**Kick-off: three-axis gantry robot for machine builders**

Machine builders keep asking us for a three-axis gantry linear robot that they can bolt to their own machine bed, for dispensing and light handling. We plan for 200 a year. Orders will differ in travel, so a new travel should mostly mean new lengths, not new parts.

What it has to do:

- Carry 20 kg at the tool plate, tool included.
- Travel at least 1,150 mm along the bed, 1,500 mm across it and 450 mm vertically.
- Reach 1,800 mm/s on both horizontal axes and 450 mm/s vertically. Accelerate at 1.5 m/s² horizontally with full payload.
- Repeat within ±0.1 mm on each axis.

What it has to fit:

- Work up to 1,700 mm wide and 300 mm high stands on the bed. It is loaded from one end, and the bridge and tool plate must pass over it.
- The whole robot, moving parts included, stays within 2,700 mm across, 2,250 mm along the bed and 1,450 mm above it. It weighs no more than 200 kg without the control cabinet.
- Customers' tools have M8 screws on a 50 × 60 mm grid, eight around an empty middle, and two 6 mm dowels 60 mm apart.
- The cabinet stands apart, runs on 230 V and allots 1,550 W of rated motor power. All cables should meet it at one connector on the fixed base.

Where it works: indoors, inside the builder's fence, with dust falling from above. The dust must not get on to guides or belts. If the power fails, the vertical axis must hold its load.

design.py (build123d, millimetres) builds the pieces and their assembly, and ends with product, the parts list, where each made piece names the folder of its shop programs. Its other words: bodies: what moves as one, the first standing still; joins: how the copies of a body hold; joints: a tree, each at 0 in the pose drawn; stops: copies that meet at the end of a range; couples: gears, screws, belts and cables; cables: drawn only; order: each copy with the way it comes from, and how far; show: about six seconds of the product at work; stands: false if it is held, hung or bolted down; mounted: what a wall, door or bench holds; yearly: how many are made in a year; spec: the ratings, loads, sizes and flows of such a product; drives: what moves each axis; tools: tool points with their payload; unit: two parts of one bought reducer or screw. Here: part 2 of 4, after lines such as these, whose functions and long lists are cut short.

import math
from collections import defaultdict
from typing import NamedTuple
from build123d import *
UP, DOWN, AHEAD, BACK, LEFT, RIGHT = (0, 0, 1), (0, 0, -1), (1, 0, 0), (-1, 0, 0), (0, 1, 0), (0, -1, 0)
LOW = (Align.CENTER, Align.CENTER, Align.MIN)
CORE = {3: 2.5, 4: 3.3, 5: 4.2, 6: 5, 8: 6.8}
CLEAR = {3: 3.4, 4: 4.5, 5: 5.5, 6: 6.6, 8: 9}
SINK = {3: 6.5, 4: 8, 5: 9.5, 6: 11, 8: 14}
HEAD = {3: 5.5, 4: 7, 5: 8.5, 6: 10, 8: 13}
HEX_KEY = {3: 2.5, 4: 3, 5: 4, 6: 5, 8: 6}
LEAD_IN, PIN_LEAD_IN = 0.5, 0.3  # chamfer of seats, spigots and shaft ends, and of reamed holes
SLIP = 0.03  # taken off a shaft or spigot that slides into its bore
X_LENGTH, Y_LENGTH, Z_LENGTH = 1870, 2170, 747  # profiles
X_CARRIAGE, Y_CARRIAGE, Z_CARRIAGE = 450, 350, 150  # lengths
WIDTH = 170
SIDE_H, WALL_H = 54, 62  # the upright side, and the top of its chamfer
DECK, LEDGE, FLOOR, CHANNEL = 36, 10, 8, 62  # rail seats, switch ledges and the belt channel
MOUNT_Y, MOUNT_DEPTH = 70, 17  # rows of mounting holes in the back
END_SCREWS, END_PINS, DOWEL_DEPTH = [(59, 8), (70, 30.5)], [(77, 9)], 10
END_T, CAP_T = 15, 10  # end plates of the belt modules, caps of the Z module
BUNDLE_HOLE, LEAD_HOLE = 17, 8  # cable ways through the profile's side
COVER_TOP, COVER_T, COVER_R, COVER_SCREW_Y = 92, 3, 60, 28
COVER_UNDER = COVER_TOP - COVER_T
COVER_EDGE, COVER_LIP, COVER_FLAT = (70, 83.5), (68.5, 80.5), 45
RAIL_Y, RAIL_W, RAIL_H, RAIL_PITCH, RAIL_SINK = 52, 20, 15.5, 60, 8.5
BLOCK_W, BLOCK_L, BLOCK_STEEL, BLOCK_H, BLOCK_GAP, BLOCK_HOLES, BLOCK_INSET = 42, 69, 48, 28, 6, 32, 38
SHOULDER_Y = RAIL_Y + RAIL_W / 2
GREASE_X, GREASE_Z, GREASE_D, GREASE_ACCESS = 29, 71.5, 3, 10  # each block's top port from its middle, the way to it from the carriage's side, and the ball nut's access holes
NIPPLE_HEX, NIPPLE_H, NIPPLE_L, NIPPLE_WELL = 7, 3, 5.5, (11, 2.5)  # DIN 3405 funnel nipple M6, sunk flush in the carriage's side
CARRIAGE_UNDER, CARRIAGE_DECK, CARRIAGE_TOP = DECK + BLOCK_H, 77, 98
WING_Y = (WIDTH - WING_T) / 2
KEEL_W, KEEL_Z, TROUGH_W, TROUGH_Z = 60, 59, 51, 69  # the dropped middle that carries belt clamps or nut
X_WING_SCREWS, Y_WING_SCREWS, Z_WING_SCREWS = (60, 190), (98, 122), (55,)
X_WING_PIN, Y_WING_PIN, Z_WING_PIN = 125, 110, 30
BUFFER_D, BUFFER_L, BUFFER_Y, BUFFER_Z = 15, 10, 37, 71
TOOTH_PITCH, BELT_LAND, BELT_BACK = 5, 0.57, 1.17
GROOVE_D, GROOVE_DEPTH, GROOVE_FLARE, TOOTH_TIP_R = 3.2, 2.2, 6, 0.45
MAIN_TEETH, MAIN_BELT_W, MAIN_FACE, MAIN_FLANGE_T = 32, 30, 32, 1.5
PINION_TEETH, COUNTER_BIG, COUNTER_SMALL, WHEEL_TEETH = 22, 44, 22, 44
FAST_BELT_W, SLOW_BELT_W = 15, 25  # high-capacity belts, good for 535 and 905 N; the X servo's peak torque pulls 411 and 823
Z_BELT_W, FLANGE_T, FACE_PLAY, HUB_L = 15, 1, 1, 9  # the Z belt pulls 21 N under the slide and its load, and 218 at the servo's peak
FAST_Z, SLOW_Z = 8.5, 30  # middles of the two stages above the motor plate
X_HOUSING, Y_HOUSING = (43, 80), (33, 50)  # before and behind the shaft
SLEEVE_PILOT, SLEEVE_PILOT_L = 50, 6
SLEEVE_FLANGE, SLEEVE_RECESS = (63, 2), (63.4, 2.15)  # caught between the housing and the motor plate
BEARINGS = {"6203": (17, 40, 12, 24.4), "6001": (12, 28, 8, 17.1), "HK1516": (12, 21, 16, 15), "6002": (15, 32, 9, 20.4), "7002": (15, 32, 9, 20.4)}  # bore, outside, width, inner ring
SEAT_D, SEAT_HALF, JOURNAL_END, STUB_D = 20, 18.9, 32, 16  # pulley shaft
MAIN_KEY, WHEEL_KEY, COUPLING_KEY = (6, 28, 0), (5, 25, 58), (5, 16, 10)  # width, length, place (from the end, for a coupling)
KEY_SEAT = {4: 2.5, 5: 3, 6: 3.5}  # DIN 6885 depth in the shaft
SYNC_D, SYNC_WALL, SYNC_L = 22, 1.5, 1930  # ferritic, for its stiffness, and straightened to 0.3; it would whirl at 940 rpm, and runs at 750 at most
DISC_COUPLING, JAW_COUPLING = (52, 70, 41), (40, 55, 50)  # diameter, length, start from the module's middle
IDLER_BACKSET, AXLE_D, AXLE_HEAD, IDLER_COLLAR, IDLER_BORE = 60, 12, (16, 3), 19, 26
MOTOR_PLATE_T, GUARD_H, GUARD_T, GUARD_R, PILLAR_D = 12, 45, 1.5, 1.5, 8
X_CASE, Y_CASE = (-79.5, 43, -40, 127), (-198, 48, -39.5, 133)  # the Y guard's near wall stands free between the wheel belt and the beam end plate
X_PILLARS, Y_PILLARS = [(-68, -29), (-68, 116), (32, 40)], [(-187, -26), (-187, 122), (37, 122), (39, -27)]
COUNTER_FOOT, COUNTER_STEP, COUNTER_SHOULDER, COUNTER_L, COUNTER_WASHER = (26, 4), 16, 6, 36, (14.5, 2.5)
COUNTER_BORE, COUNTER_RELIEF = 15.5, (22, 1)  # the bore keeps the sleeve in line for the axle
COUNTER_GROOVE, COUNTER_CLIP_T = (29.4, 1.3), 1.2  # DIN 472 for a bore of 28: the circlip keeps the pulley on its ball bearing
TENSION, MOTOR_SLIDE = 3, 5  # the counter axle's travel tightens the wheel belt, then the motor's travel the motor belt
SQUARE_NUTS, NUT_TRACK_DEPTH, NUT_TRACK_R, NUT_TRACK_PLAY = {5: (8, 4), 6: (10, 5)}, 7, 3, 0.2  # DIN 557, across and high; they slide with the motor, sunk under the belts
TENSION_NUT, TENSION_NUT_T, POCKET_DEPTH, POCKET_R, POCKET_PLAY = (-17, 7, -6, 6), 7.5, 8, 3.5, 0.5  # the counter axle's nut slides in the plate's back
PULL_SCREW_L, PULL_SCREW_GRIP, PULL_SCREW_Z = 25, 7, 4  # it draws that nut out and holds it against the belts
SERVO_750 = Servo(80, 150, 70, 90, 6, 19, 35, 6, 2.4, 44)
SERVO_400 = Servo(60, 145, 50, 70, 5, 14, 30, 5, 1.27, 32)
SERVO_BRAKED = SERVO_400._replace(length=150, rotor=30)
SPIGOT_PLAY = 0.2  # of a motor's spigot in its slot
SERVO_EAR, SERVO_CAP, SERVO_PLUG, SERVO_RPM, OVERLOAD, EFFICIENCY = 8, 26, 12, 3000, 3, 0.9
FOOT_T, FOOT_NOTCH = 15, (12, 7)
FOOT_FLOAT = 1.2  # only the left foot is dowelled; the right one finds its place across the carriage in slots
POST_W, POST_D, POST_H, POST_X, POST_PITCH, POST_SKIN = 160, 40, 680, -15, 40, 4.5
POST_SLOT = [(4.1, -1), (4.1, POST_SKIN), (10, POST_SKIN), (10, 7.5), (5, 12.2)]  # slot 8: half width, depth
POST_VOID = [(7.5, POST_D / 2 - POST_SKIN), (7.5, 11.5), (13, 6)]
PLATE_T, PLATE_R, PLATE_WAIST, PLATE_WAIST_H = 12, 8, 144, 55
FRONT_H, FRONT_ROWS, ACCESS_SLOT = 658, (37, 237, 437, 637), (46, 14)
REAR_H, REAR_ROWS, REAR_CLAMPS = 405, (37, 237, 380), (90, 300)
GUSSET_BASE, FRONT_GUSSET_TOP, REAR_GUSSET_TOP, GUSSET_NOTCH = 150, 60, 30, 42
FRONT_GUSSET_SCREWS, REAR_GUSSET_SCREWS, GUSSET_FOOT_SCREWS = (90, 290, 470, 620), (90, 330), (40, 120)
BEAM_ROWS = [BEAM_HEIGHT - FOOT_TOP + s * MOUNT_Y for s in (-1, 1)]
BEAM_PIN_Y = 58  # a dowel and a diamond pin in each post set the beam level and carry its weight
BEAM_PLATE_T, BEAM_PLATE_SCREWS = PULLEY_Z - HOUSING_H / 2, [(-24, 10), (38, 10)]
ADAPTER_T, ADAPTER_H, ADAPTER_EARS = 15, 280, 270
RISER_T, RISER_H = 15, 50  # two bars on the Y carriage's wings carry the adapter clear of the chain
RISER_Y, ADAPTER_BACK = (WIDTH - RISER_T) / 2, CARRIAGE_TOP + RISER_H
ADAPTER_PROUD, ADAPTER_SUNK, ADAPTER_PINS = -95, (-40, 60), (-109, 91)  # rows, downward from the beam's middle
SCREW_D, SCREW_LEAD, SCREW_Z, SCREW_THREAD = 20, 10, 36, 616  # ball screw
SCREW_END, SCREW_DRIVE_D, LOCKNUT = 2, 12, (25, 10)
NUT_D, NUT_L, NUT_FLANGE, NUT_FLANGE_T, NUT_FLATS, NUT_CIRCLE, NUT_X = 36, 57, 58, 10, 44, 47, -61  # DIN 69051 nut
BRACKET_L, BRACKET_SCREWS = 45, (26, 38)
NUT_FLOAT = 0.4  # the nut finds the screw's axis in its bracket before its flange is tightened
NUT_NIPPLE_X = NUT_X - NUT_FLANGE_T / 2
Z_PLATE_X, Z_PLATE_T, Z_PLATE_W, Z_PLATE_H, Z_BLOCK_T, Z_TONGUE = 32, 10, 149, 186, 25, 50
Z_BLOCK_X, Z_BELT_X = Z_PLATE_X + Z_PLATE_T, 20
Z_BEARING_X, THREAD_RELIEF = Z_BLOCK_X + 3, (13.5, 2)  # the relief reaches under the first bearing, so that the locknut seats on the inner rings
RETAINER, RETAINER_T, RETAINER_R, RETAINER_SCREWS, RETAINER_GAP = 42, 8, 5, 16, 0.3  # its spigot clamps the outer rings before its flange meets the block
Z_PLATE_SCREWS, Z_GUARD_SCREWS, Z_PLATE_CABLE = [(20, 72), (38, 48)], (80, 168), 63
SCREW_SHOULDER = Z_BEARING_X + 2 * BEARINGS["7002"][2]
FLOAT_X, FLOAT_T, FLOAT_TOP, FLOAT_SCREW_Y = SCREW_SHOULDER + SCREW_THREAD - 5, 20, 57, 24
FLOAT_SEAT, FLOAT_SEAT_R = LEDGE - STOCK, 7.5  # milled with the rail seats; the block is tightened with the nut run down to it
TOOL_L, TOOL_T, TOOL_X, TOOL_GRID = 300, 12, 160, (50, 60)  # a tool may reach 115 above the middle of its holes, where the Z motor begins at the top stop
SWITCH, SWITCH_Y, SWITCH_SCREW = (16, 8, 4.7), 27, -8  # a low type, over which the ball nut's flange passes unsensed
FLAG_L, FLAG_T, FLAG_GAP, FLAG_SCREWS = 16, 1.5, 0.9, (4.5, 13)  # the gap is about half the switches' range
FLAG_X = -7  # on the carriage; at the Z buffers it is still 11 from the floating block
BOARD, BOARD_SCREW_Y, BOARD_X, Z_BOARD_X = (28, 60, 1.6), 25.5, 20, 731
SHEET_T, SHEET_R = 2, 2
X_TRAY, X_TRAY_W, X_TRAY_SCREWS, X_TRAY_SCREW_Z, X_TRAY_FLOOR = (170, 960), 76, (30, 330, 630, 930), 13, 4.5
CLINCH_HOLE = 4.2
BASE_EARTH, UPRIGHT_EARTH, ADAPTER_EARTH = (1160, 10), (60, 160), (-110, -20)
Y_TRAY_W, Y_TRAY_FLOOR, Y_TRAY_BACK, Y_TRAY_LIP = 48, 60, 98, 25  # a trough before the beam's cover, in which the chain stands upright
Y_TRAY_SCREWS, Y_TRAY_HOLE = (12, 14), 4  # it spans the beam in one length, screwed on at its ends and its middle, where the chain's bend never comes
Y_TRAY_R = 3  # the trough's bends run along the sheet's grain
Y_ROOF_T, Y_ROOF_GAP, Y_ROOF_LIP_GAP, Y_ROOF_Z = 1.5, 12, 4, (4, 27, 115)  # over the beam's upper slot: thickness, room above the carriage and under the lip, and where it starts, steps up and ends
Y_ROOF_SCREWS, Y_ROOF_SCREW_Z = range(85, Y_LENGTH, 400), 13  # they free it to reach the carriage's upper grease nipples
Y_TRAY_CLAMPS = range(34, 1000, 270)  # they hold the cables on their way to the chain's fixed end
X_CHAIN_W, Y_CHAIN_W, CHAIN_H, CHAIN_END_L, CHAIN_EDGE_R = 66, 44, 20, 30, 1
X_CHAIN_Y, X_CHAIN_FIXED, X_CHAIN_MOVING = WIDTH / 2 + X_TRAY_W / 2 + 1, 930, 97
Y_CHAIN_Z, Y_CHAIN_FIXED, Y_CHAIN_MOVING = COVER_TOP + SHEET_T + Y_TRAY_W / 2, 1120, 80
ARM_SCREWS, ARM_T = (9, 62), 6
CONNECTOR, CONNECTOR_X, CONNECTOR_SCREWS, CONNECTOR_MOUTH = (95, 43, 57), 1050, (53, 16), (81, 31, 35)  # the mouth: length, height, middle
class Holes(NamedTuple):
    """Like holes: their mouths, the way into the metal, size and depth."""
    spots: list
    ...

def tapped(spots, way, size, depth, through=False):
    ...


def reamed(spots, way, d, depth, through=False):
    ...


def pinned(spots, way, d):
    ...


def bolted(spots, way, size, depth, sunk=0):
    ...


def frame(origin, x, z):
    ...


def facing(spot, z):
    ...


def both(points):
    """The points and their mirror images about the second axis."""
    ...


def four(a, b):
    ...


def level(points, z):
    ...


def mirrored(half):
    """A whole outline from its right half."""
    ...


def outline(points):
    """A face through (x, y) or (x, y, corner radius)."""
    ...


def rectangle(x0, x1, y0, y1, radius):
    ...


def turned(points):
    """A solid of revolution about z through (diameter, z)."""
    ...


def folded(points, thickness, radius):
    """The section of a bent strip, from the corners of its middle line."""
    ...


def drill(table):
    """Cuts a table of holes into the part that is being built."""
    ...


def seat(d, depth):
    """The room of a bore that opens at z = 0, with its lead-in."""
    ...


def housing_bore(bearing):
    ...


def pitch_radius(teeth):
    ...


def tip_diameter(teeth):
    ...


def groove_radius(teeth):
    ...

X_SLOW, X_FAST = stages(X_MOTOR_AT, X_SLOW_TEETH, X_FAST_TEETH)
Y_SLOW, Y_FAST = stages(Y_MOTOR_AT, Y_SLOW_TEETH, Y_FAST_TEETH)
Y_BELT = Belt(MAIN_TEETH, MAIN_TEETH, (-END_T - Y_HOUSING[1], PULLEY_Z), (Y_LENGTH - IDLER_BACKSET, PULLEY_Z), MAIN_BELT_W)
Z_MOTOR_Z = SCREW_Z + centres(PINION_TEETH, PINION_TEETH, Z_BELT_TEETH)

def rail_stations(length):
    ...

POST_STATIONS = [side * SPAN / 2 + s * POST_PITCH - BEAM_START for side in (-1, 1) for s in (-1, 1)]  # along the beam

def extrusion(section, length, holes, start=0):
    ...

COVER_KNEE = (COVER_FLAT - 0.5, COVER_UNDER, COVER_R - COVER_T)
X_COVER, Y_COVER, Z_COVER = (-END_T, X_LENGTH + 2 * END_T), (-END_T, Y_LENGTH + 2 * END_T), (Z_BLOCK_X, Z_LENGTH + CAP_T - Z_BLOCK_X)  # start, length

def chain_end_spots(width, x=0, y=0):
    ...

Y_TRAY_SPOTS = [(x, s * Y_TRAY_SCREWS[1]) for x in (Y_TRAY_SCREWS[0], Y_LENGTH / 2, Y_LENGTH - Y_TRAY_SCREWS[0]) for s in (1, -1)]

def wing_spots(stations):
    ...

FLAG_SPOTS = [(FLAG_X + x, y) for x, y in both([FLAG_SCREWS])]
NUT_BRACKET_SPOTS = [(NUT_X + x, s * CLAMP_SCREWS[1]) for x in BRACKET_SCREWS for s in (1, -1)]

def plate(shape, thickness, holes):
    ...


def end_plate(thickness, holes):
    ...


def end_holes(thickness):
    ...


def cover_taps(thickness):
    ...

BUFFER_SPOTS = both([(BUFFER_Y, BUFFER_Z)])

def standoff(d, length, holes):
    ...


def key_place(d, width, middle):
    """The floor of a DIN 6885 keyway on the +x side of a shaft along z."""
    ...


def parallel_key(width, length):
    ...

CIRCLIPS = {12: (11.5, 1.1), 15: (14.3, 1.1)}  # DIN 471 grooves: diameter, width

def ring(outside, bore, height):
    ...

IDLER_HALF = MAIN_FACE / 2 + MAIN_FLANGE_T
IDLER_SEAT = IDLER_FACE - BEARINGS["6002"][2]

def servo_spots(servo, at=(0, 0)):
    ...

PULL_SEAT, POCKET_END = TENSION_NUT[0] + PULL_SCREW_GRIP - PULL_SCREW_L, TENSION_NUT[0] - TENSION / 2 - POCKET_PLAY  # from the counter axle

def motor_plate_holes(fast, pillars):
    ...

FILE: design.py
X_MOTOR_PLATE_HOLES = motor_plate_holes(X_FAST, X_PILLARS)
Y_MOTOR_PLATE_HOLES = motor_plate_holes(Y_FAST, Y_PILLARS)


def tension_pockets(case, fast):
    """Room for the tension nut, and for the pull screw's head at the plate's edge."""
    (x, y), half = fast.start, TENSION_NUT[3] + POCKET_PLAY
    ends = {"nut pocket": (x + POCKET_END, x + TENSION_NUT[1] + TENSION / 2 + POCKET_PLAY), "head notch": (case[0] - 4 * POCKET_R, x + PULL_SEAT)}
    return {name: rectangle(*pair, y - half, y + half, POCKET_R) for name, pair in ends.items()}


def motor_slots(servo, at):
    """The middle and width of the slot for a motor's spigot, and of those for its screws."""
    return [(at, servo.spigot + SPIGOT_PLAY)] + [(spot, CLEAR[servo.screw]) for spot in servo_spots(servo, at)]


def nut_tracks(servo, at):
    half = SQUARE_NUTS[servo.screw][0] / 2 + NUT_TRACK_PLAY
    reach = servo_spots(servo)[0][0] + MOTOR_SLIDE / 2 + half + 1.8
    return [rectangle(at[0] - reach, at[0] + reach, y - half, y + half, NUT_TRACK_R) for _, y in servo_spots(servo, at)[::2]]


def motor_plate(case, servo, fast, holes):
    with BuildPart() as base:
        extrude(rectangle(*case, 1.5), amount=MOTOR_PLATE_T, dir=UP)
        Cylinder(SLEEVE_RECESS[0] / 2, SLEEVE_RECESS[1], align=LOW, mode=Mode.SUBTRACT)
        with Locations(facing((0, 0, SLEEVE_RECESS[1]), DOWN)):
            add(seat(SLEEVE_PILOT, MOTOR_PLATE_T), mode=Mode.SUBTRACT)
        for pocket in tension_pockets(case, fast).values():
            extrude(pocket, amount=POCKET_DEPTH, dir=UP, mode=Mode.SUBTRACT)
        for track in nut_tracks(servo, fast.end):
            extrude(Plane.XY.offset(MOTOR_PLATE_T) * track, amount=NUT_TRACK_DEPTH, dir=DOWN, mode=Mode.SUBTRACT)
        with BuildSketch():
            with Locations(fast.start):
                SlotCenterToCenter(TENSION, CLEAR[6])
            for centre, width in motor_slots(servo, fast.end):
                with Locations(centre):
                    SlotCenterToCenter(MOTOR_SLIDE, width)
        extrude(amount=MOTOR_PLATE_T, mode=Mode.SUBTRACT)
        drill(holes)
    return base.part


def make_x_motor_plate():
    return motor_plate(X_CASE, SERVO_750, X_FAST, X_MOTOR_PLATE_HOLES)


def make_y_motor_plate():
    return motor_plate(Y_CASE, SERVO_400, Y_FAST, Y_MOTOR_PLATE_HOLES)


TENSION_NUT_Z = POCKET_DEPTH - TENSION_NUT_T
TENSION_NUT_HOLES = {"axle bolt": tapped([(0, 0, TENSION_NUT_T)], DOWN, 6, TENSION_NUT_T, True), "pull screw": tapped([(TENSION_NUT[0], 0, PULL_SCREW_Z - TENSION_NUT_Z)], AHEAD, 4, 10)}


def tension_nut_outline():
    return rectangle(*TENSION_NUT, POCKET_R)


def make_tension_nut():
    return plate(tension_nut_outline(), TENSION_NUT_T, TENSION_NUT_HOLES)


GUARD_TURN = 90  # the Y guard lies across, so that a full-width wall faces outward
X_GUARD, Y_GUARD = X_CASE, (Y_CASE[2], Y_CASE[3], -Y_CASE[1], -Y_CASE[0])
X_GUARD_HOLES = {"screws": bolted(level(X_PILLARS, GUARD_H + GUARD_T), DOWN, 4, GUARD_T)}
Y_GUARD_HOLES = {"screws": bolted(level([(y, -x) for x, y in Y_PILLARS], GUARD_H + GUARD_T), DOWN, 4, GUARD_T)}
GUARD_EAR_H = GUARD_H - GUARD_R - 0.5


def arch(low, high):
    return [(low + GUARD_T / 2, 0), (low + GUARD_T / 2, GUARD_H + GUARD_T / 2), (high - GUARD_T / 2, GUARD_H + GUARD_T / 2), (high - GUARD_T / 2, 0)]


def belt_guard(x0, x1, y0, y1, holes):
    bend = GUARD_T + GUARD_R
    with BuildPart() as guard:
        extrude(Plane.XZ.offset(-y0 - bend) * folded(arch(x0, x1), GUARD_T, GUARD_R), amount=y1 - y0 - 2 * bend, dir=LEFT)
        extrude(Plane.YZ.offset(x0 + bend) * folded(arch(y0, y1), GUARD_T, GUARD_R), amount=x1 - x0 - 2 * bend, dir=AHEAD)
        with Locations((x0 + GUARD_T / 2, (y0 + y1) / 2), (x1 - GUARD_T / 2, (y0 + y1) / 2)):  # the end walls close the corners
            Box(GUARD_T, y1 - y0, GUARD_EAR_H, align=LOW)
        drill(holes)
    return guard.part


def make_x_belt_guard():
    return belt_guard(*X_GUARD, X_GUARD_HOLES)


def make_y_belt_guard():
    return belt_guard(*Y_GUARD, Y_GUARD_HOLES)


PILLAR_HOLES = {"guard": tapped([(0, 0, GUARD_H)], DOWN, 4, 11), "plate": tapped([(0, 0, 0)], UP, 4, 11)}


def make_guard_pillar():
    return standoff(PILLAR_D, GUARD_H, PILLAR_HOLES)


COUNTER_AXLE = [(CLEAR[6], COUNTER_L), (AXLE_D - 1, COUNTER_L), (AXLE_D - 0.02, COUNTER_L - LEAD_IN), (AXLE_D - 0.02, COUNTER_SHOULDER), (COUNTER_STEP, COUNTER_SHOULDER),
                (COUNTER_STEP, COUNTER_FOOT[1]), COUNTER_FOOT, (COUNTER_FOOT[0], 0), (CLEAR[6], 0)]
AXLE_WASHER = (COUNTER_WASHER[0], CLEAR[6], COUNTER_WASHER[1])
COUNTER_LOWER_SEAT = COUNTER_SHOULDER + BEARINGS["6001"][2]
COUNTER_UPPER_SEAT = COUNTER_L - 0.1 - BEARINGS["HK1516"][2]
COUNTER_SLEEVE = (COUNTER_WASHER[0], AXLE_D + 0.2, COUNTER_UPPER_SEAT - COUNTER_LOWER_SEAT)  # between the inner rings


def make_counter_axle():
    return turned(COUNTER_AXLE)


def make_counter_sleeve():
    return ring(*COUNTER_SLEEVE)


def make_counter_washer():
    return ring(*AXLE_WASHER)


# ---------------------------------------------------------------- uprights

POST_SLOTS = [k * POST_PITCH for k in (-1.5, -0.5, 0.5, 1.5)]
POST_HOLES = {"foot": tapped([(0, y, 0) for y in POST_SLOTS], AHEAD, 8, 28),
              "heads": Holes([(x, s * POST_PITCH, POST_D / 2) for x in BEAM_ROWS for s in (1, -1)], DOWN, SINK[6], POST_SKIN),
              "beam": bolted([(x, s * POST_PITCH, -POST_D / 2) for x in BEAM_ROWS for s in (1, -1)], UP, 6, POST_SKIN),
              "beam pins": reamed([(sum(BEAM_ROWS) / 2 + s * BEAM_PIN_Y, -POST_PITCH, -POST_D / 2) for s in (1, -1)], UP, 6, POST_SKIN + 1)}


def post_section():
    slot = outline(mirrored(POST_SLOT))
    with BuildSketch() as section:
        RectangleRounded(POST_W, POST_D, 3)
        with Locations(*[Pos(y, s * POST_D / 2) * Rot(0, 0, 90 + s * 90) for y in POST_SLOTS for s in (1, -1)], *[Pos(s * POST_W / 2, 0) * Rot(0, 0, s * 90) for s in (1, -1)]):
            add(slot, mode=Mode.SUBTRACT)
        with GridLocations(POST_PITCH, 1, 3, 1):
            add(outline(mirrored(POST_VOID + [(y, -z) for y, z in reversed(POST_VOID)])), mode=Mode.SUBTRACT)
        with GridLocations(POST_PITCH, 1, 4, 1):
            Circle(CORE[8] / 2, mode=Mode.SUBTRACT)
    return section.sketch.face()


def make_post():
    return extrusion(post_section(), POST_H, POST_HOLES)


def notched_holes(stations, pin, thickness):
    """Screws and dowels into a carriage's wings; the heads lie in notches of the edge."""
    return {"wings": bolted(level(wing_spots(stations), thickness - FOOT_NOTCH[1]), DOWN, 6, thickness - FOOT_NOTCH[1]), "pins": reamed(level(both([(pin, WING_Y)]), thickness), DOWN, 5, thickness, True)}


def notch_centres(stations, play):
    return [(x, math.copysign(WING_Y + FOOT_NOTCH[0] / 2 - play, y)) for x, y in wing_spots(stations)]


def notched_plate(shape, thickness, stations, holes, play=0):
    with BuildPart() as flat:
        extrude(shape, amount=thickness, dir=UP)
        with BuildSketch(Plane.XY.offset(thickness)):
            with Locations(*notch_centres(stations, play)):
                SlotOverall(2 * FOOT_NOTCH[0], FOOT_NOTCH[0], rotation=90)
        extrude(amount=-FOOT_NOTCH[1], mode=Mode.SUBTRACT)
        drill(holes)
        if play:
            with BuildSketch():
                with Locations(*wing_spots(stations)):
                    SlotCenterToCenter(2 * play, CLEAR[6], rotation=90)
            extrude(amount=thickness, mode=Mode.SUBTRACT)
    return flat.part


GUSSET_SPOTS = [(POST_X + s * (POST_D / 2 + PLATE_T + x), t * POST_PITCH) for s in (1, -1) for x in GUSSET_FOOT_SCREWS for t in (1, -1)]
ARM_SPOTS = [(X_CHAIN_MOVING + x, y) for x, y in both([ARM_SCREWS])]
FOOT_HOLES = notched_holes(X_WING_SCREWS, X_WING_PIN, FOOT_T) | {
    "post": bolted([(POST_X, y, 0) for y in POST_SLOTS], UP, 8, FOOT_T, 8.5), "gussets": bolted(level(GUSSET_SPOTS, 0), UP, 6, FOOT_T, 7),
    "chain arm": tapped(level(ARM_SPOTS, FOOT_T), DOWN, 4, 9)}


def foot_outline():
    return rectangle(-X_CARRIAGE / 2, X_CARRIAGE / 2, -WIDTH / 2, WIDTH / 2, 2)


def make_foot():
    return notched_plate(foot_outline(), FOOT_T, X_WING_SCREWS, FOOT_HOLES, FOOT_FLOAT)


def upright_outline(height):
    return outline(mirrored([(PLATE_WAIST / 2, 0), (PLATE_WAIST / 2, PLATE_WAIST_H, 5.5), (WIDTH / 2, PLATE_WAIST_H, 7), (WIDTH / 2, height, PLATE_R)]))


def upright_holes(columns, rows, gusset_rows):
    return {"post": bolted([(x, y, PLATE_T) for x in columns for y in rows], DOWN, 6, PLATE_T, 6.5), "gussets": bolted(level(both([(POST_PITCH, y) for y in gusset_rows]), 0), UP, 5, PLATE_T, 5.5)}


FRONT_PLATE_HOLES = upright_holes(POST_SLOTS, FRONT_ROWS, FRONT_GUSSET_SCREWS)
REAR_PLATE_HOLES = upright_holes(POST_SLOTS[::3], REAR_ROWS, REAR_GUSSET_SCREWS) | {
    "cable clamps": tapped([(x, y, PLATE_T) for row in REAR_CLAMPS for y, x in chain_end_spots(X_CHAIN_W, row)], DOWN, 3, 7.5),
    "earth": tapped([(*UPRIGHT_EARTH, PLATE_T)], DOWN, 5, PLATE_T, True)}
ACCESS_SPOTS = both([(POST_PITCH, BEAM_ROWS[0])])


def make_front_plate():
    with BuildPart() as front:
        extrude(upright_outline(FRONT_H), amount=PLATE_T, dir=UP)
        with BuildSketch():
            with Locations(*ACCESS_SPOTS):  # a key reaches the beam's lower screws here
                SlotOverall(*ACCESS_SLOT)
        extrude(amount=PLATE_T, mode=Mode.SUBTRACT)
        drill(FRONT_PLATE_HOLES)
    return front.part


def make_rear_plate():
    return plate(upright_outline(REAR_H), PLATE_T, REAR_PLATE_HOLES)


def gusset_holes(rows):
    return {"plate": tapped([(0, y, PLATE_T / 2) for y in rows], AHEAD, 5, 16), "foot": tapped([(x, 0, PLATE_T / 2) for x in GUSSET_FOOT_SCREWS], LEFT, 6, 15)}


FRONT_GUSSET_HOLES, REAR_GUSSET_HOLES = gusset_holes(FRONT_GUSSET_SCREWS), gusset_holes(REAR_GUSSET_SCREWS)


def front_gusset_outline():
    low, high = BEAM_ROWS[0] - ACCESS_SLOT[1] / 2, BEAM_ROWS[0] + ACCESS_SLOT[1] / 2
    return outline([(0, 0), (GUSSET_BASE, 0), (FRONT_GUSSET_TOP, FRONT_H, PLATE_R), (0, FRONT_H), (0, high), (GUSSET_NOTCH, high, 6), (GUSSET_NOTCH, low, 6), (0, low)])


def rear_gusset_outline():
    return outline([(0, 0), (GUSSET_BASE, 0), (REAR_GUSSET_TOP, REAR_H, PLATE_R), (0, REAR_H)])


def make_front_gusset():
    return plate(front_gusset_outline(), PLATE_T, FRONT_GUSSET_HOLES)


def make_rear_gusset():
    return plate(rear_gusset_outline(), PLATE_T, REAR_GUSSET_HOLES)


BEAM_PLATE_HOLES = {"housing": bolted([(x, s * y, 0) for x, y in BEAM_PLATE_SCREWS for s in (1, -1)], UP, 5, BEAM_PLATE_T, 5.5),
                    "post": tapped([(POST_STATIONS[0] - Y_BELT.start[0], s * MOUNT_Y, 0) for s in (1, -1)], UP, 6, BEAM_PLATE_T, True)}


def beam_plate_outline():
    return rectangle(-Y_HOUSING[0], Y_HOUSING[1] - 0.5, -WIDTH / 2, WIDTH / 2, 1)


def make_beam_end_plate():
    return plate(beam_plate_outline(), BEAM_PLATE_T, BEAM_PLATE_HOLES)


# ---------------------------------------------------------------- Z unit

ADAPTER_HOLES = {"wings": Holes(level(wing_spots(Y_WING_SCREWS), ADAPTER_T), DOWN, CLEAR[6], ADAPTER_T),
                 "pins": reamed(level(four(Y_WING_PIN, WING_Y), 0), UP, 5, ADAPTER_T, True),
                 "risers": bolted([(0, s * RISER_Y, ADAPTER_T) for s in (1, -1)], DOWN, 5, ADAPTER_T, 5.5),
                 "upper screws": bolted(level(both([(MOUNT_Y, ADAPTER_PROUD)]), 0), UP, 8, ADAPTER_T),
                 "lower screws": bolted(level(both([(MOUNT_Y, row) for row in ADAPTER_SUNK]), 0), UP, 8, ADAPTER_T, 8.5),
                 "z pins": reamed(level(both([(MOUNT_Y, row) for row in ADAPTER_PINS]), 0), UP, 6, ADAPTER_T, True),
                 "earth": tapped([(*ADAPTER_EARTH, ADAPTER_T)], DOWN, 5, 10)}


def adapter_outline():
    quarter = [(WIDTH / 2, -ADAPTER_H / 2, 1), (WIDTH / 2, -WIDTH / 2, 8), (ADAPTER_EARS / 2, -WIDTH / 2, 3)]
    return outline(mirrored(quarter + [(x, -y, r) for x, y, r in reversed(quarter)]))


def make_adapter_plate():
    return plate(adapter_outline(), ADAPTER_T, ADAPTER_HOLES)


RISER_FACE, RISER_PINS = WIDTH / 2 - RISER_T, both([(Y_WING_PIN, WING_Y)])
RISER_HOLES = {"wings": bolted(level(both([(x, WING_Y) for x in Y_WING_SCREWS]), ADAPTER_BACK), DOWN, 6, RISER_H), "adapter": tapped([(0, RISER_Y, ADAPTER_BACK)], DOWN, 5, 13),
               "adapter pins": pinned(level(RISER_PINS, ADAPTER_BACK), DOWN, 5), "carriage pins": reamed(level(RISER_PINS, CARRIAGE_TOP), UP, 5, 11),
               "chain": tapped([(s * x, RISER_FACE, z) for x, z in chain_end_spots(Y_CHAIN_W, Y_CHAIN_MOVING, Y_CHAIN_Z) for s in (1, -1)], LEFT, 3, 7.5)}


def make_riser():
    with BuildPart() as riser:
        with Locations((0, RISER_Y, CARRIAGE_TOP)):
            Box(ADAPTER_EARS, RISER_T, RISER_H, align=LOW)
        drill(RISER_HOLES)
    return riser.part


Z_BLOCK_HALF = SHOULDER_Y - 0.1  # it stands on the rail seats, between their shoulders
Z_BLOCK_SHOULDER = COVER_LIP[1] + (COVER_LIP[0] - Z_BLOCK_HALF) * (COVER_UNDER - COVER_LIP[1]) / (COVER_LIP[0] - COVER_KNEE[0])
Z_BLOCK_BORE = 24
RETAINER_SPOTS = four(RETAINER_SCREWS, RETAINER_SCREWS)
Z_BLOCK_HOLES = cover_taps(Z_BLOCK_T) | {
    "retainer": tapped([(y, SCREW_Z + z, 0) for y, z in RETAINER_SPOTS], UP, 4, 10),
    "profile": bolted([(s * RAIL_Y, COVER_UNDER, Z_BLOCK_T / 2) for s in (1, -1)], RIGHT, 6, COVER_UNDER - DECK, 12),
    "motor plate": tapped(level(both(Z_PLATE_SCREWS), 0), UP, 5, 13), "buffers": tapped(level(BUFFER_SPOTS, Z_BLOCK_T), DOWN, 5, 12)}


def z_block_outline():
    return outline(mirrored([(Z_TONGUE / 2, LEDGE + 1, 3), (Z_TONGUE / 2, DECK, 5.5), (Z_BLOCK_HALF, DECK, 0.5), (Z_BLOCK_HALF, Z_BLOCK_SHOULDER), COVER_KNEE]))


def make_z_bearing_block():
    with BuildPart() as block:
        extrude(z_block_outline(), amount=Z_BLOCK_T, dir=UP)
        with Locations(facing((0, SCREW_Z, 0), DOWN)):
            add(seat(BEARINGS["7002"][1], SCREW_SHOULDER - Z_BLOCK_X), mode=Mode.SUBTRACT)
            Hole(Z_BLOCK_BORE / 2)
        drill(Z_BLOCK_HOLES)
    return block.part


RETAINER_SPIGOT, RETAINER_SPIGOT_L, RETAINER_BORE = BEARINGS["7002"][1] - SLIP, Z_BEARING_X - Z_BLOCK_X + RETAINER_GAP, LOCKNUT[0] + 1
RETAINER_HOLES = {"screws": bolted(level(RETAINER_SPOTS, RETAINER_T), DOWN, 4, RETAINER_T)}


def retainer_outline():
    return rectangle(-RETAINER / 2, RETAINER / 2, -RETAINER / 2, RETAINER / 2, RETAINER_R)


def make_z_bearing_retainer():
    with BuildPart() as retainer:
        extrude(retainer_outline(), amount=RETAINER_T, dir=UP)
        Cylinder(RETAINER_SPIGOT / 2, RETAINER_SPIGOT_L, align=(Align.CENTER, Align.CENTER, Align.MAX))
        chamfer(retainer.faces().sort_by(Axis.Z)[0].edges(), LEAD_IN)
        Hole(RETAINER_BORE / 2)
        drill(RETAINER_HOLES)
    return retainer.part


Z_PLATE_HOLES = {"block": bolted(level(both(Z_PLATE_SCREWS), 0), UP, 5, Z_PLATE_T, 5.5), "cables": Holes([(Z_PLATE_CABLE, Z_MOTOR_Z, 0)], UP, BUNDLE_HOLE, Z_PLATE_T),
                 "guard left": tapped([(Z_PLATE_W / 2, y, Z_PLATE_T / 2) for y in Z_GUARD_SCREWS], BACK, 4, 8),
                 "guard right": tapped([(-Z_PLATE_W / 2, y, Z_PLATE_T / 2) for y in Z_GUARD_SCREWS], AHEAD, 4, 8)}
Z_PLATE_SLOTS = motor_slots(SERVO_BRAKED, (0, Z_MOTOR_Z))


def z_plate_outline():
    notch = RETAINER / 2 + 1
    return outline(mirrored([(notch, SCREW_Z + notch, RETAINER_R + 1), (notch, DECK + 4, 2), (Z_PLATE_W / 2, DECK + 4, 2), (Z_PLATE_W / 2, Z_PLATE_H, 2)]))


def make_z_motor_plate():
    with BuildPart() as base:
        extrude(z_plate_outline(), amount=Z_PLATE_T, dir=UP)
        with BuildSketch():
            for spot, width in Z_PLATE_SLOTS:  # the motor slides to tighten the belt
                with Locations(spot):
                    SlotCenterToCenter(TENSION, width, rotation=90)
        extrude(amount=Z_PLATE_T, mode=Mode.SUBTRACT)
        drill(Z_PLATE_HOLES)
    return base.part


FLOAT_HOLES = {"profile": bolted([(s * FLOAT_SCREW_Y, FLOAT_TOP, FLOAT_T / 2) for s in (1, -1)], RIGHT, 5, FLOAT_TOP - FLOAT_SEAT, 6)}


def float_outline():
    return outline(mirrored([(14, LEDGE + 4, 6), (19, FLOAT_SEAT), (CHANNEL / 2 - 0.5, FLOAT_SEAT, 0.5), (CHANNEL / 2 - 0.5, FLOAT_TOP, 1)]))


def make_z_floating_block():
    with BuildPart() as block:
        extrude(float_outline(), amount=FLOAT_T, dir=UP)
        with Locations((0, SCREW_Z, FLOAT_T)):
            add(seat(BEARINGS["6002"][1], FLOAT_T), mode=Mode.SUBTRACT)
        drill(FLOAT_HOLES)
    return block.part


NUT_SPOTS = four(NUT_CIRCLE / 2 * math.sqrt(0.5), NUT_CIRCLE / 2 * math.sqrt(0.5))
NUT_BRACKET_HOLES = {"nut": tapped([(x, SCREW_Z + y, 0) for x, y in NUT_SPOTS], UP, 6, 13),
                     "carriage": tapped([(y, KEEL_Z, x - NUT_X) for x, y in NUT_BRACKET_SPOTS], RIGHT, 5, 12)}


def nut_bracket_outline():
    return outline(mirrored([(NUT_FLATS / 2, SCREW_Z - NUT_FLATS / 2, 3), (NUT_FLATS / 2, 21, 10), (26, 29, 3), (26, KEEL_Z, 1)]))


def make_nut_bracket():
    with BuildPart() as bracket:
        extrude(nut_bracket_outline(), amount=BRACKET_L, dir=UP)
        with Locations(facing((0, SCREW_Z, 0), DOWN)):
            add(seat(NUT_D + NUT_FLOAT, BRACKET_L), mode=Mode.SUBTRACT)
        drill(NUT_BRACKET_HOLES)
    return bracket.part


TOP_CAP_HOLES = end_holes(CAP_T)
BOTTOM_CAP_HOLES = end_holes(CAP_T) | cover_taps(CAP_T) | {"buffers": tapped(level(BUFFER_SPOTS, CAP_T), DOWN, 5, CAP_T, True)}


def top_cap_outline():
    guard = Z_PLATE_W / 2 + GUARD_T
    return outline(mirrored([(WIDTH / 2, 0, 1), (WIDTH / 2, WALL_H, 3), (guard, COVER_TOP, 10), (guard, Z_PLATE_H + GUARD_T, GUARD_R + GUARD_T)]))


def make_z_top_cap():
    return plate(top_cap_outline(), CAP_T, TOP_CAP_HOLES)


def make_z_bottom_cap():
    return end_plate(CAP_T, BOTTOM_CAP_HOLES)


class Strip(NamedTuple):
    """A bent sheet of one section: the corners of its middle line in y, z, its ends along x, and its holes."""
    corners: list
    start: float
    end: float
    thickness: float
    radius: float
    holes: dict


def bent(strip):
    return extrusion(folded(strip.corners, strip.thickness, strip.radius), strip.end - strip.start, strip.holes, strip.start)


Z_GUARD = Strip(mirrored([((Z_PLATE_W + GUARD_T) / 2, WALL_H + 0.5), ((Z_PLATE_W + GUARD_T) / 2, Z_PLATE_H + GUARD_T / 2)]), 0.3, Z_BLOCK_X, GUARD_T, GUARD_R,
                {name: bolted([(Z_PLATE_X + Z_PLATE_T / 2, s * (Z_PLATE_W / 2 + GUARD_T), z) for z in Z_GUARD_SCREWS], (0, -s, 0), 4, GUARD_T) for name, s in (("left", 1), ("right", -1))})


def make_z_belt_guard():
    return bent(Z_GUARD)


TOOL_SPOTS = [(TOOL_X + a * TOOL_GRID[0], b * TOOL_GRID[1]) for a in (-1, 0, 1) for b in (-1, 0, 1) if a or b]

TOOL_PLATE_HOLES = notched_holes(Z_WING_SCREWS, Z_WING_PIN, TOOL_T) | {
    "tool": tapped(level(TOOL_SPOTS, TOOL_T), DOWN, 8, TOOL_T, True), "tool pins": reamed([(TOOL_X, s * TOOL_GRID[1] / 2, TOOL_T) for s in (1, -1)], DOWN, 6, TOOL_T, True),
    "grease": Holes([(NUT_NIPPLE_X, 0, TOOL_T)], DOWN, GREASE_ACCESS, TOOL_T)}


def tool_outline():
    return rectangle(-Z_CARRIAGE / 2, TOOL_L - Z_CARRIAGE / 2, -WIDTH / 2, WIDTH / 2, 5)


def make_tool_plate():
    return notched_plate(tool_outline(), TOOL_T, Z_WING_SCREWS, TOOL_PLATE_HOLES)


# ---------------------------------------------------------------- flags, trays and the junction board

def clinched(spots, way):
    """Holes for M3 self-clinching nuts under a sheet."""
    return Holes(spots, way, CLINCH_HOLE, SHEET_T)


def anchor_holes(stations):
    """In the floor of the beam's trough."""
    return clinched([(x, Y_TRAY_FLOOR, z) for at in stations for x, z in chain_end_spots(Y_CHAIN_W, at, Y_CHAIN_Z)], LEFT)


FLAG_LOW, FLAG_WEB = LEDGE + SWITCH[2] + FLAG_GAP + FLAG_T / 2, SWITCH_Y - 6.5
FLAG = Strip([(7, KEEL_Z - FLAG_T / 2), (FLAG_WEB, KEEL_Z - FLAG_T / 2), (FLAG_WEB, FLAG_LOW), (SWITCH_Y + 3, FLAG_LOW)], FLAG_X - FLAG_L / 2, FLAG_X + FLAG_L / 2, FLAG_T, FLAG_T,
             {"screws": bolted(level(FLAG_SPOTS, KEEL_Z - FLAG_T), UP, 3, FLAG_T)})
X_TRAY_RIM = WIDTH / 2 + X_TRAY_W + SHEET_T / 2
CONNECTOR_SPOTS = [(CONNECTOR_X + a, X_CHAIN_Y + b) for a, b in four(*CONNECTOR_SCREWS)]
X_TRAY_STRIP = Strip([((WIDTH + SHEET_T) / 2, 22), ((WIDTH + SHEET_T) / 2, X_TRAY_FLOOR - SHEET_T / 2), (X_TRAY_RIM, X_TRAY_FLOOR - SHEET_T / 2), (X_TRAY_RIM, 14)],
                     X_TRAY[0], sum(X_TRAY), SHEET_T, SHEET_R,
                     {"profile": bolted([(X_TRAY[0] + x, WIDTH / 2 + SHEET_T, X_TRAY_SCREW_Z) for x in X_TRAY_SCREWS], RIGHT, 4, SHEET_T),
                      "chain and connector": clinched(level(chain_end_spots(X_CHAIN_W, X_CHAIN_FIXED, X_CHAIN_Y) + CONNECTOR_SPOTS, X_TRAY_FLOOR), DOWN)})
Y_TRAY_WALLS = [Y_CHAIN_Z + s * (Y_TRAY_W + SHEET_T) / 2 for s in (-1, 1)]
Y_TRAY_STRIP = Strip([(Y_TRAY_FLOOR - Y_TRAY_BACK, Y_TRAY_WALLS[0]), *[(Y_TRAY_FLOOR + SHEET_T / 2, z) for z in Y_TRAY_WALLS], (Y_TRAY_FLOOR - Y_TRAY_LIP, Y_TRAY_WALLS[1])],
                     0, Y_LENGTH, SHEET_T, Y_TRAY_R,
                     {"cover": Holes(level(Y_TRAY_SPOTS, COVER_TOP + SHEET_T), DOWN, Y_TRAY_HOLE, SHEET_T), "chain and clamps": anchor_holes([*Y_TRAY_CLAMPS, Y_CHAIN_FIXED])})
Y_ROOF_LOW = -(WIDTH + Y_ROOF_T) / 2
Y_ROOF_HIGH = Y_ROOF_LOW - Y_ROOF_GAP
Y_ROOF_STRIP = Strip([(Y_ROOF_LOW, Y_ROOF_Z[0]), (Y_ROOF_LOW, Y_ROOF_Z[1]), (Y_ROOF_HIGH, Y_ROOF_Z[1]), (Y_ROOF_HIGH, Y_ROOF_Z[2]), (-WIDTH / 2 - Y_ROOF_LIP_GAP, Y_ROOF_Z[2])],
                     Y_COVER[0], sum(Y_COVER), Y_ROOF_T, Y_TRAY_R,
                     {"profile": bolted([(x, -WIDTH / 2 - Y_ROOF_T, Y_ROOF_SCREW_Z) for x in Y_ROOF_SCREWS], LEFT, 4, Y_ROOF_T)})
ARM_HOLES = {"foot": bolted(level(ARM_SPOTS, ARM_T), DOWN, 4, ARM_T), "chain": tapped(level(chain_end_spots(X_CHAIN_W, X_CHAIN_MOVING, X_CHAIN_Y), ARM_T), DOWN, 3, ARM_T, True)}


def make_switch_flag():
    return bent(FLAG)


def make_x_chain_tray():
    return bent(X_TRAY_STRIP)


def make_y_chain_tray():
    return bent(Y_TRAY_STRIP)


def make_beam_roof():
    return bent(Y_ROOF_STRIP)


def arm_outline():
    return rectangle(X_CHAIN_MOVING - CHAIN_END_L / 2, X_CHAIN_MOVING + CHAIN_END_L / 2, ARM_SCREWS[1] - 10, X_CHAIN_Y + X_CHAIN_W / 2, 3)


def make_x_chain_arm():
    return plate(arm_outline(), ARM_T, ARM_HOLES)


BOARD_HOLES = {"screws": Holes([(0, s * BOARD_SCREW_Y, BOARD[2]) for s in (1, -1)], DOWN, 3.2, BOARD[2])}


def make_junction_board():
    with BuildPart() as board:
        Box(*BOARD, align=LOW)
        drill(BOARD_HOLES)
    return board.part


# ---------------------------------------------------------------- bought pieces

def socket(key, top, depth):
    with BuildPart() as room:
        with BuildSketch(Plane.XY.offset(top)):
            RegularPolygon(key / 2, 6, major_radius=False)
        extrude(amount=-depth)
    return room.part


def shank(size, length):
    return [(size, 0), (size, 0.5 - length), (size - 1, -length), (0, -length)]


def cap_screw(size, length):
    with BuildPart() as screw:
        add(turned([(0, size), (0.9 * HEAD[size], size), (HEAD[size], 0.9 * size), (HEAD[size], 0), *shank(size, length)]))
        add(socket(HEX_KEY[size], size, 0.55 * size), mode=Mode.SUBTRACT)
    return screw.part


def button_screw(size, length):
    with BuildPart() as screw:
        add(turned([(0, 0.55 * size), (0.85 * size, 0.55 * size), (1.5 * size, 0.36 * size), (1.9 * size, 0.08 * size), (1.9 * size, 0), *shank(size, length)]))
        add(socket(HEX_KEY[size] - 0.5, 0.55 * size, 0.35 * size), mode=Mode.SUBTRACT)
    return screw.part


def set_screw(size, length):
    with BuildPart() as screw:
        add(turned([(0, 0), *shank(size, length)]))
        add(socket(size / 2, 0, size / 2), mode=Mode.SUBTRACT)
    return screw.part


def make_flange_nut():
    with BuildPart() as nut:  # DIN 6923 M5 without its teeth
        add(socket(8, 5, 5))
        add(turned([(0, 0), (11.8, 0), (11.8, 1), (8, 1.8), (0, 1.8)]))
        Hole(2.5)
    return nut.part


def square_nut(size):
    across, height = SQUARE_NUTS[size]
    with BuildPart() as nut:
        Box(across, across, height, align=LOW)
        Hole(size / 2)
    return nut.part


def make_grease_nipple():
    with BuildPart() as nipple:
        add(socket(NIPPLE_HEX, NIPPLE_H, NIPPLE_H))
        add(turned([(0, 0), *shank(6, NIPPLE_L)]))
        add(turned([(0, NIPPLE_H), (5.5, NIPPLE_H), (2, NIPPLE_H - 1.5), (0, NIPPLE_H - 1.5)]), mode=Mode.SUBTRACT)  # the funnel, down to its ball
    return nipple.part


LUG_T, SPRING_WASHER = 0.8, (9.2, 5.1, 1.2)


def make_spring_washer():
    with BuildPart() as washer:  # DIN 127 B, pressed flat
        add(ring(*SPRING_WASHER))
        Box(SPRING_WASHER[0], 0.6, 4, align=(Align.MIN, Align.CENTER, Align.CENTER), mode=Mode.SUBTRACT)
    return washer.part


def dowel(d, length):
    return turned([(0, 0), (d - 1, 0), (d, 0.5), (d, length - 0.5), (d - 1, length), (0, length)])


def diamond_pin(d, length):
    """Its head is relieved along x, toward the round dowel, so that it only clocks."""
    with BuildPart() as pin:
        add(dowel(d, length))
        with BuildSketch(Plane.XY.offset(DOWEL_DEPTH - 1)):  # undercut between shank and head
            Circle(d)
            Circle(d / 2 - 0.3, mode=Mode.SUBTRACT)
        extrude(amount=1, mode=Mode.SUBTRACT)
        with BuildSketch(Plane.XY.offset(DOWEL_DEPTH)):
            Circle(d)
            add(outline([(0, -0.7 * d), (0.4 * d, 0), (0, 0.7 * d), (-0.4 * d, 0)]), mode=Mode.SUBTRACT)
        extrude(amount=length, mode=Mode.SUBTRACT)
    return pin.part


def circlip(d):
    root = CIRCLIPS[d][0]
    with BuildPart() as clip:
        with BuildSketch():
            with Locations((0, 0.4)):
                Circle(root / 2 + 1.6)
            with Locations((0, -root / 2 - 0.5)):
                RectangleRounded(9, 4.5, 1)
                Rectangle(3, 6, mode=Mode.SUBTRACT)
            Circle(root / 2, mode=Mode.SUBTRACT)
        extrude(amount=1)
    return clip.part


def make_bore_circlip():
    radius = COUNTER_GROOVE[0] / 2
    with BuildPart() as clip:
        with BuildSketch():
            Circle(radius)
            with Locations((0, -0.6)):
                Circle(radius - 2.3, mode=Mode.SUBTRACT)
            with Locations((0, 2.5 - radius)):
                RectangleRounded(15, 5, 1.5)
                Rectangle(6, 8, mode=Mode.SUBTRACT)
            with Locations(both([(5, 3.6 - radius)])):
                Circle(1, mode=Mode.SUBTRACT)
            Circle(radius, mode=Mode.INTERSECT)
        extrude(amount=COUNTER_CLIP_T)
    return clip.part


def inner_ring(name):
    bore, _, width, race = BEARINGS[name]
    return ring(race, bore, width)


def outer_ring(name):
    _, outside, width, race = BEARINGS[name]
    return ring(outside, race + 0.2, width)


def make_slot_nut():
    with BuildPart() as nut:
        extrude(Plane.YZ.offset(-8) * outline(mirrored([(4.35, -6.4), (6.75, -4), (6.75, 0), (3.9, 0), (3.9, 1.2)])), amount=22, dir=AHEAD)
        Hole(3)
        with Locations((11.5, 0, -6)):  # its sprung ball keeps it in place in an upright slot
            Sphere(1.7)
    return nut.part


def make_clinch_nut():
    return turned([(3, 1.5), (6.3, 1.5), (6.3, 0), (CLINCH_HOLE, 0), (CLINCH_HOLE, -0.9), (3, -0.9)])


def make_earth_lug():
    with BuildPart() as lug:
        with BuildSketch():
            Circle(4.75)
            Rectangle(8, 3.4, align=(Align.MIN, Align.CENTER))
            Circle(2.65, mode=Mode.SUBTRACT)
        extrude(amount=LUG_T)
        with Locations(facing((6.5, 0, 2.1), AHEAD)):
            add(ring(4, 2.6, 6))
    return lug.part


def make_buffer():
    return turned([(0, BUFFER_L), (BUFFER_D - 3, BUFFER_L), (BUFFER_D, BUFFER_L - 1.5), (BUFFER_D, 0), *shank(5, 10)])


def grommet(hole, bore):
    return turned([(bore, 1.5), (hole + 3, 1.5), (hole + 3, 0), (hole, 0), (hole, -5), (bore, -5)])


def rail_section(play=0):
    half, waist = RAIL_W / 2 + play, 7.3 + play
    return outline(mirrored([(half, -play), (half, 7), (waist, 9), (waist, 10.5), (half, 12.5), (half, RAIL_H - 0.8 + play), (half - 0.8, RAIL_H + play)]))


def rail_holes(length):
    return {"screws": Holes([(x, 0, RAIL_H) for x in rail_stations(length)], DOWN, 6, RAIL_H, sink=(SINK[5], RAIL_SINK))}


def guide_rail(length):
    return extrusion(rail_section(), length, rail_holes(length))


BLOCK_SPOTS = four(BLOCK_HOLES / 2, BLOCK_HOLES / 2)


def make_ball_block():
    with BuildPart() as block:
        with Locations((0, 0, BLOCK_GAP)):
            Box(BLOCK_STEEL, BLOCK_W, BLOCK_H - BLOCK_GAP, align=LOW)
            Box(BLOCK_L, BLOCK_W - 1, BLOCK_H - BLOCK_GAP - 1, align=LOW)  # end caps and wipers
        extrude(Plane.YZ * rail_section(0.05), amount=BLOCK_L, both=True, mode=Mode.SUBTRACT)
        with Locations(*[(s * GREASE_X, 0, BLOCK_H - 1) for s in (1, -1)]):  # the top ports' sealing rings; the outer one is pierced
            add(ring(GREASE_D + 4, GREASE_D, 1))
        with Locations(*level(BLOCK_SPOTS, BLOCK_H)):
            Hole(2.5, 7)
    return block.part


def timing_belt(belt):
    r1, r2, lean = pitch_radius(belt.first), pitch_radius(belt.second), belt.lean
    run, wrap = belt.length * math.cos(lean), r2 * (math.pi - 2 * lean)
    loop = 2 * run + wrap + r1 * (math.pi + 2 * lean)

    def point(s, out):
        s %= loop
        if s < run:
            return (r1 + out) * math.sin(lean) + s * math.cos(lean), (r1 + out) * math.cos(lean) - s * math.sin(lean)
        if s < run + wrap:
            angle = math.pi / 2 - lean - (s - run) / r2
            return belt.length + (r2 + out) * math.cos(angle), (r2 + out) * math.sin(angle)
        s -= run + wrap
        if s < run:
            return belt.length + (r2 + out) * math.sin(lean) - s * math.cos(lean), -(r2 + out) * math.cos(lean) - s * math.sin(lean)
        angle = lean - math.pi / 2 - (s - run) / r1
        return (r1 + out) * math.cos(angle), (r1 + out) * math.sin(angle)

    tooth = [(-1.55, -BELT_LAND), (-0.8, -BELT_LAND - 1.7), (0.8, -BELT_LAND - 1.7), (1.55, -BELT_LAND)]  # a trapezoid inside the round tooth
    inside = [point(belt.phase + k * TOOTH_PITCH + s, out) for k in range(round(loop / TOOTH_PITCH)) for s, out in tooth]
    a, b, c, d = [point(s, BELT_BACK) for s in (0, run, run + wrap, 2 * run + wrap)]
    with BuildLine() as back:
        Line(a, b)
        ThreePointArc(b, (belt.length + r2 + BELT_BACK, 0), c)
        Line(c, d)
        ThreePointArc(d, (-r1 - BELT_BACK, 0), a)
    return Solid.extrude(Plane.XY.offset(-belt.width / 2) * Face(back.wire(), [Wire.make_polygon(inside)]), (0, 0, belt.width))


def toothed(teeth):
    """The HTD 5M form: round roots, flared flanks and rounded tips."""
    tip, flare = tip_diameter(teeth) / 2, GROOVE_D * math.tan(math.radians(GROOVE_FLARE))
    with BuildSketch() as wheel:
        Circle(tip)
        with PolarLocations(groove_radius(teeth), teeth):
            Circle(GROOVE_D / 2, mode=Mode.SUBTRACT)
            add(outline([(0, -GROOVE_D / 2), (GROOVE_D, -GROOVE_D / 2 - flare), (GROOVE_D, GROOVE_D / 2 + flare), (0, GROOVE_D / 2)]), mode=Mode.SUBTRACT)
        fillet([corner for corner in wheel.vertices() if Vector(corner).length > tip - 0.01], TOOTH_TIP_R)
    return wheel.sketch


def flanged(teeth, face, flange):
    """A toothed rim, between two flanges if it has any, its middle at z = 0."""
    with BuildPart() as rim:
        extrude(toothed(teeth), amount=face / 2, both=True)
        if flange:
            with Locations((0, 0, face / 2), (0, 0, -face / 2 - flange)):
                Cylinder(round(pitch_radius(teeth) + 2), flange, align=LOW)
    return rim.part


def make_counter_pulley():
    low, top = FAST_Z - FAST_BELT_W / 2, SLOW_Z + (SLOW_BELT_W + FACE_PLAY) / 2 + FLANGE_T
    with BuildPart() as pulley:
        extrude(Plane.XY.offset(low) * toothed(COUNTER_BIG), amount=FAST_BELT_W, dir=UP)
        with Locations((0, 0, SLOW_Z)):
            add(flanged(COUNTER_SMALL, SLOW_BELT_W + FACE_PLAY, FLANGE_T))
        Hole(COUNTER_BORE / 2)
        with Locations(facing((0, 0, low), DOWN)):
            add(seat(housing_bore("6001"), COUNTER_LOWER_SEAT - low), mode=Mode.SUBTRACT)
        with Locations(facing((0, 0, COUNTER_SHOULDER), DOWN)):
            Cylinder(COUNTER_GROOVE[0] / 2, COUNTER_GROOVE[1], align=LOW, mode=Mode.SUBTRACT)
        with Locations((0, 0, COUNTER_LOWER_SEAT)):
            Cylinder(COUNTER_RELIEF[0] / 2, COUNTER_RELIEF[1], align=LOW, mode=Mode.SUBTRACT)
        with Locations((0, 0, top)):
            add(seat(housing_bore("HK1516"), top - COUNTER_UPPER_SEAT), mode=Mode.SUBTRACT)
    return pulley.part


def keyed_bore(bore, key):
    with BuildPart() as room:
        Cylinder(bore / 2, 200)
        Box(bore / 2 + key - KEY_SEAT[key] + 0.3, key, 200, align=(Align.MIN, Align.CENTER, Align.CENTER))
    return room.part


def make_main_pulley():
    with BuildPart() as pulley:
        add(flanged(MAIN_TEETH, MAIN_FACE, MAIN_FLANGE_T))
        Cylinder(12, 2 * SEAT_HALF - 0.1)
        add(keyed_bore(SEAT_D, MAIN_KEY[0]), mode=Mode.SUBTRACT)
    return pulley.part


def make_idler_pulley():
    with BuildPart() as pulley:
        add(flanged(MAIN_TEETH, MAIN_FACE, MAIN_FLANGE_T))
        Hole(IDLER_BORE / 2)
        with Locations(facing((0, 0, IDLER_HALF), UP), facing((0, 0, -IDLER_HALF), DOWN)):
            add(seat(housing_bore("6002"), IDLER_HALF - IDLER_SEAT), mode=Mode.SUBTRACT)
    return pulley.part


class Pulley(NamedTuple):
    """A pulley with a hub on its -z side and a set screw over the key."""
    teeth: int
    belt: float
    bore: float
    key: int
    hub: float
    hub_l: float = HUB_L
    flange: float = FLANGE_T

    @property
    def hub_end(self):
        return -(self.belt + FACE_PLAY) / 2 - self.flange - self.hub_l

    @property
    def screw_z(self):
        return self.hub_end + self.hub_l / 2

    @property
    def key_top(self):
        return self.bore / 2 + self.key - KEY_SEAT[self.key]


# One pulley of each short belt has no flanges, and slides sideways into the belt.
WHEEL = Pulley(WHEEL_TEETH, SLOW_BELT_W, STUB_D, 5, 32, 16, flange=0)
X_PINION, Y_PINION = Pulley(PINION_TEETH, FAST_BELT_W, SERVO_750.shaft, 6, 36, 8), Pulley(PINION_TEETH, FAST_BELT_W, SERVO_400.shaft, 5, 30, 8)
Z_PINION, SCREW_PULLEY = Pulley(PINION_TEETH, Z_BELT_W, SERVO_400.shaft, 5, 30), Pulley(PINION_TEETH, Z_BELT_W, SCREW_DRIVE_D, 4, 27, flange=0)


def hub_pulley(kind):
    with BuildPart() as pulley:
        add(flanged(kind.teeth, kind.belt + FACE_PLAY, kind.flange))
        with Locations((0, 0, kind.hub_end)):
            Cylinder(kind.hub / 2, kind.hub_l, align=LOW)
        add(keyed_bore(kind.bore, kind.key), mode=Mode.SUBTRACT)
        with Locations(facing((0, 0, kind.screw_z), AHEAD)):
            Cylinder(2, kind.hub, align=LOW, mode=Mode.SUBTRACT)
    return pulley.part


def clamp_hub(d, length, bore):
    """A slit hub along z from 0, with its clamp screw sunk near that end."""
    with BuildPart() as hub:
        Cylinder(d / 2, length, align=LOW)
        chamfer(hub.edges().filter_by(GeomType.CIRCLE), LEAD_IN)
        Hole(bore / 2)
        Box(d / 2, 1.5, 2 * length - 8, align=(Align.MAX, Align.CENTER, Align.CENTER), mode=Mode.SUBTRACT)
        with Locations(facing((-(d + bore) / 4, 5, 7), LEFT)):
            Cylinder(4, d, align=LOW, mode=Mode.SUBTRACT)
            add(cap_screw(4, 3))
    return hub.part


def coupling_hubs(d, length, hub):
    with BuildPart() as hubs:  # both hubs as one rigid piece
        add(clamp_hub(d, hub, STUB_D))
        add(keyed_bore(STUB_D, COUPLING_KEY[0]), mode=Mode.SUBTRACT)
        with Locations(frame((0, 0, length), (0.6, 0.8, 0), DOWN)):
            add(clamp_hub(d, hub, SYNC_D))
    return hubs.part


DISC_HUB, JAW_HUB, JAW_ANGLE = 26, 20, 32


def make_disc_coupling_hubs():
    return coupling_hubs(*DISC_COUPLING[:2], DISC_HUB)


def make_disc_coupling_pack():
    d, length, _ = DISC_COUPLING
    with BuildPart() as pack:
        for height, z in ((4, length / 2), (1, DISC_HUB + 3), (1, length - DISC_HUB - 3)):  # the middle ring and two spring discs
            with Locations((0, 0, z)):
                Cylinder(d / 2 - 0.5, height)
        Hole(SYNC_D / 2 + 1)
        with Locations((0, 0, length / 2)):
            with PolarLocations(d / 2 - 6, 4, 45):
                Cylinder(4, length - 2 * DISC_HUB)
    return pack.part


def jaws(start, count, angle, bore):
    d, length, _ = JAW_COUPLING
    with BuildPart() as teeth:
        for k in range(count):
            section = Plane.XZ * outline([(bore / 2, JAW_HUB), (d / 2, JAW_HUB), (d / 2, length - JAW_HUB), (bore / 2, length - JAW_HUB)])
            revolve(Rot(0, 0, start + k * 360 / count) * section, Axis.Z, angle)
    return teeth.part


def make_jaw_coupling_hubs():
    with BuildPart() as hubs:
        add(coupling_hubs(*JAW_COUPLING[:2], JAW_HUB))
        add(jaws(0, 6, JAW_ANGLE, 24))
    return hubs.part


def make_jaw_coupling_spider():
    with BuildPart() as spider:
        add(jaws(JAW_ANGLE, 6, 60 - JAW_ANGLE, 23))
        with Locations((0, 0, JAW_HUB)):
            add(ring(24, STUB_D + 2, JAW_COUPLING[1] - 2 * JAW_HUB))
    return spider.part


def rotor_outline(servo, play=0):
    shaft, core, end = servo.shaft + 2 * play, servo.rotor + 2 * play, SERVO_CAP - servo.length
    return [(shaft, -15 + play), (core, -15 + play), (core, end + 10 - play), (shaft, end + 10 - play), (shaft, end - play), (0, end - play)]


def plug_stations(servo):
    return SERVO_CAP + 14 - servo.length, SERVO_CAP / 2 - servo.length  # power, encoder


def servo_case(servo):
    with BuildPart() as case:
        with BuildSketch():
            RectangleRounded(servo.flange, servo.flange, 3)
        extrude(amount=-SERVO_EAR)
        for width, end in ((servo.flange, servo.length - SERVO_CAP), (servo.flange - 4, servo.length)):  # stator and encoder cap
            with BuildSketch(Plane.XY.offset(-SERVO_EAR)) as body:
                Rectangle(width, width)
                chamfer(body.vertices(), 0.32 * width)
            extrude(amount=SERVO_EAR - end)
        Cylinder(servo.spigot / 2 - SLIP / 2, 3, align=LOW)
        with Locations(*[(servo.flange / 2 + SERVO_PLUG, 0, z) for z in plug_stations(servo)]):
            Box(SERVO_PLUG + 4, 20, 16, align=(Align.MAX, Align.CENTER, Align.CENTER))
        with Locations(*servo_spots(servo)):
            Hole(CLEAR[servo.screw] / 2, SERVO_EAR)
        add(turned([(0, 3), (servo.shaft + 0.1, 3), *rotor_outline(servo, 0.05)]), mode=Mode.SUBTRACT)
    return case.part


def servo_rotor(servo):
    with BuildPart() as rotor:
        add(turned([(0, servo.shaft_l), (servo.shaft - 1, servo.shaft_l), (servo.shaft, servo.shaft_l - LEAD_IN), *rotor_outline(servo)]))
        with Locations(key_place(servo.shaft, servo.key, servo.shaft_l / 2 + 1)):
            add(parallel_key(servo.key, servo.shaft_l - 7))
    return rotor.part


SCREW_KEY = (4, 20, SCREW_END + 12)  # width, length, middle
FLOAT_BEARING_X = SCREW_SHOULDER + SCREW_THREAD
LOCK_THREAD = Z_BEARING_X - LOCKNUT[1] - 3, Z_BEARING_X - THREAD_RELIEF[1] / 2
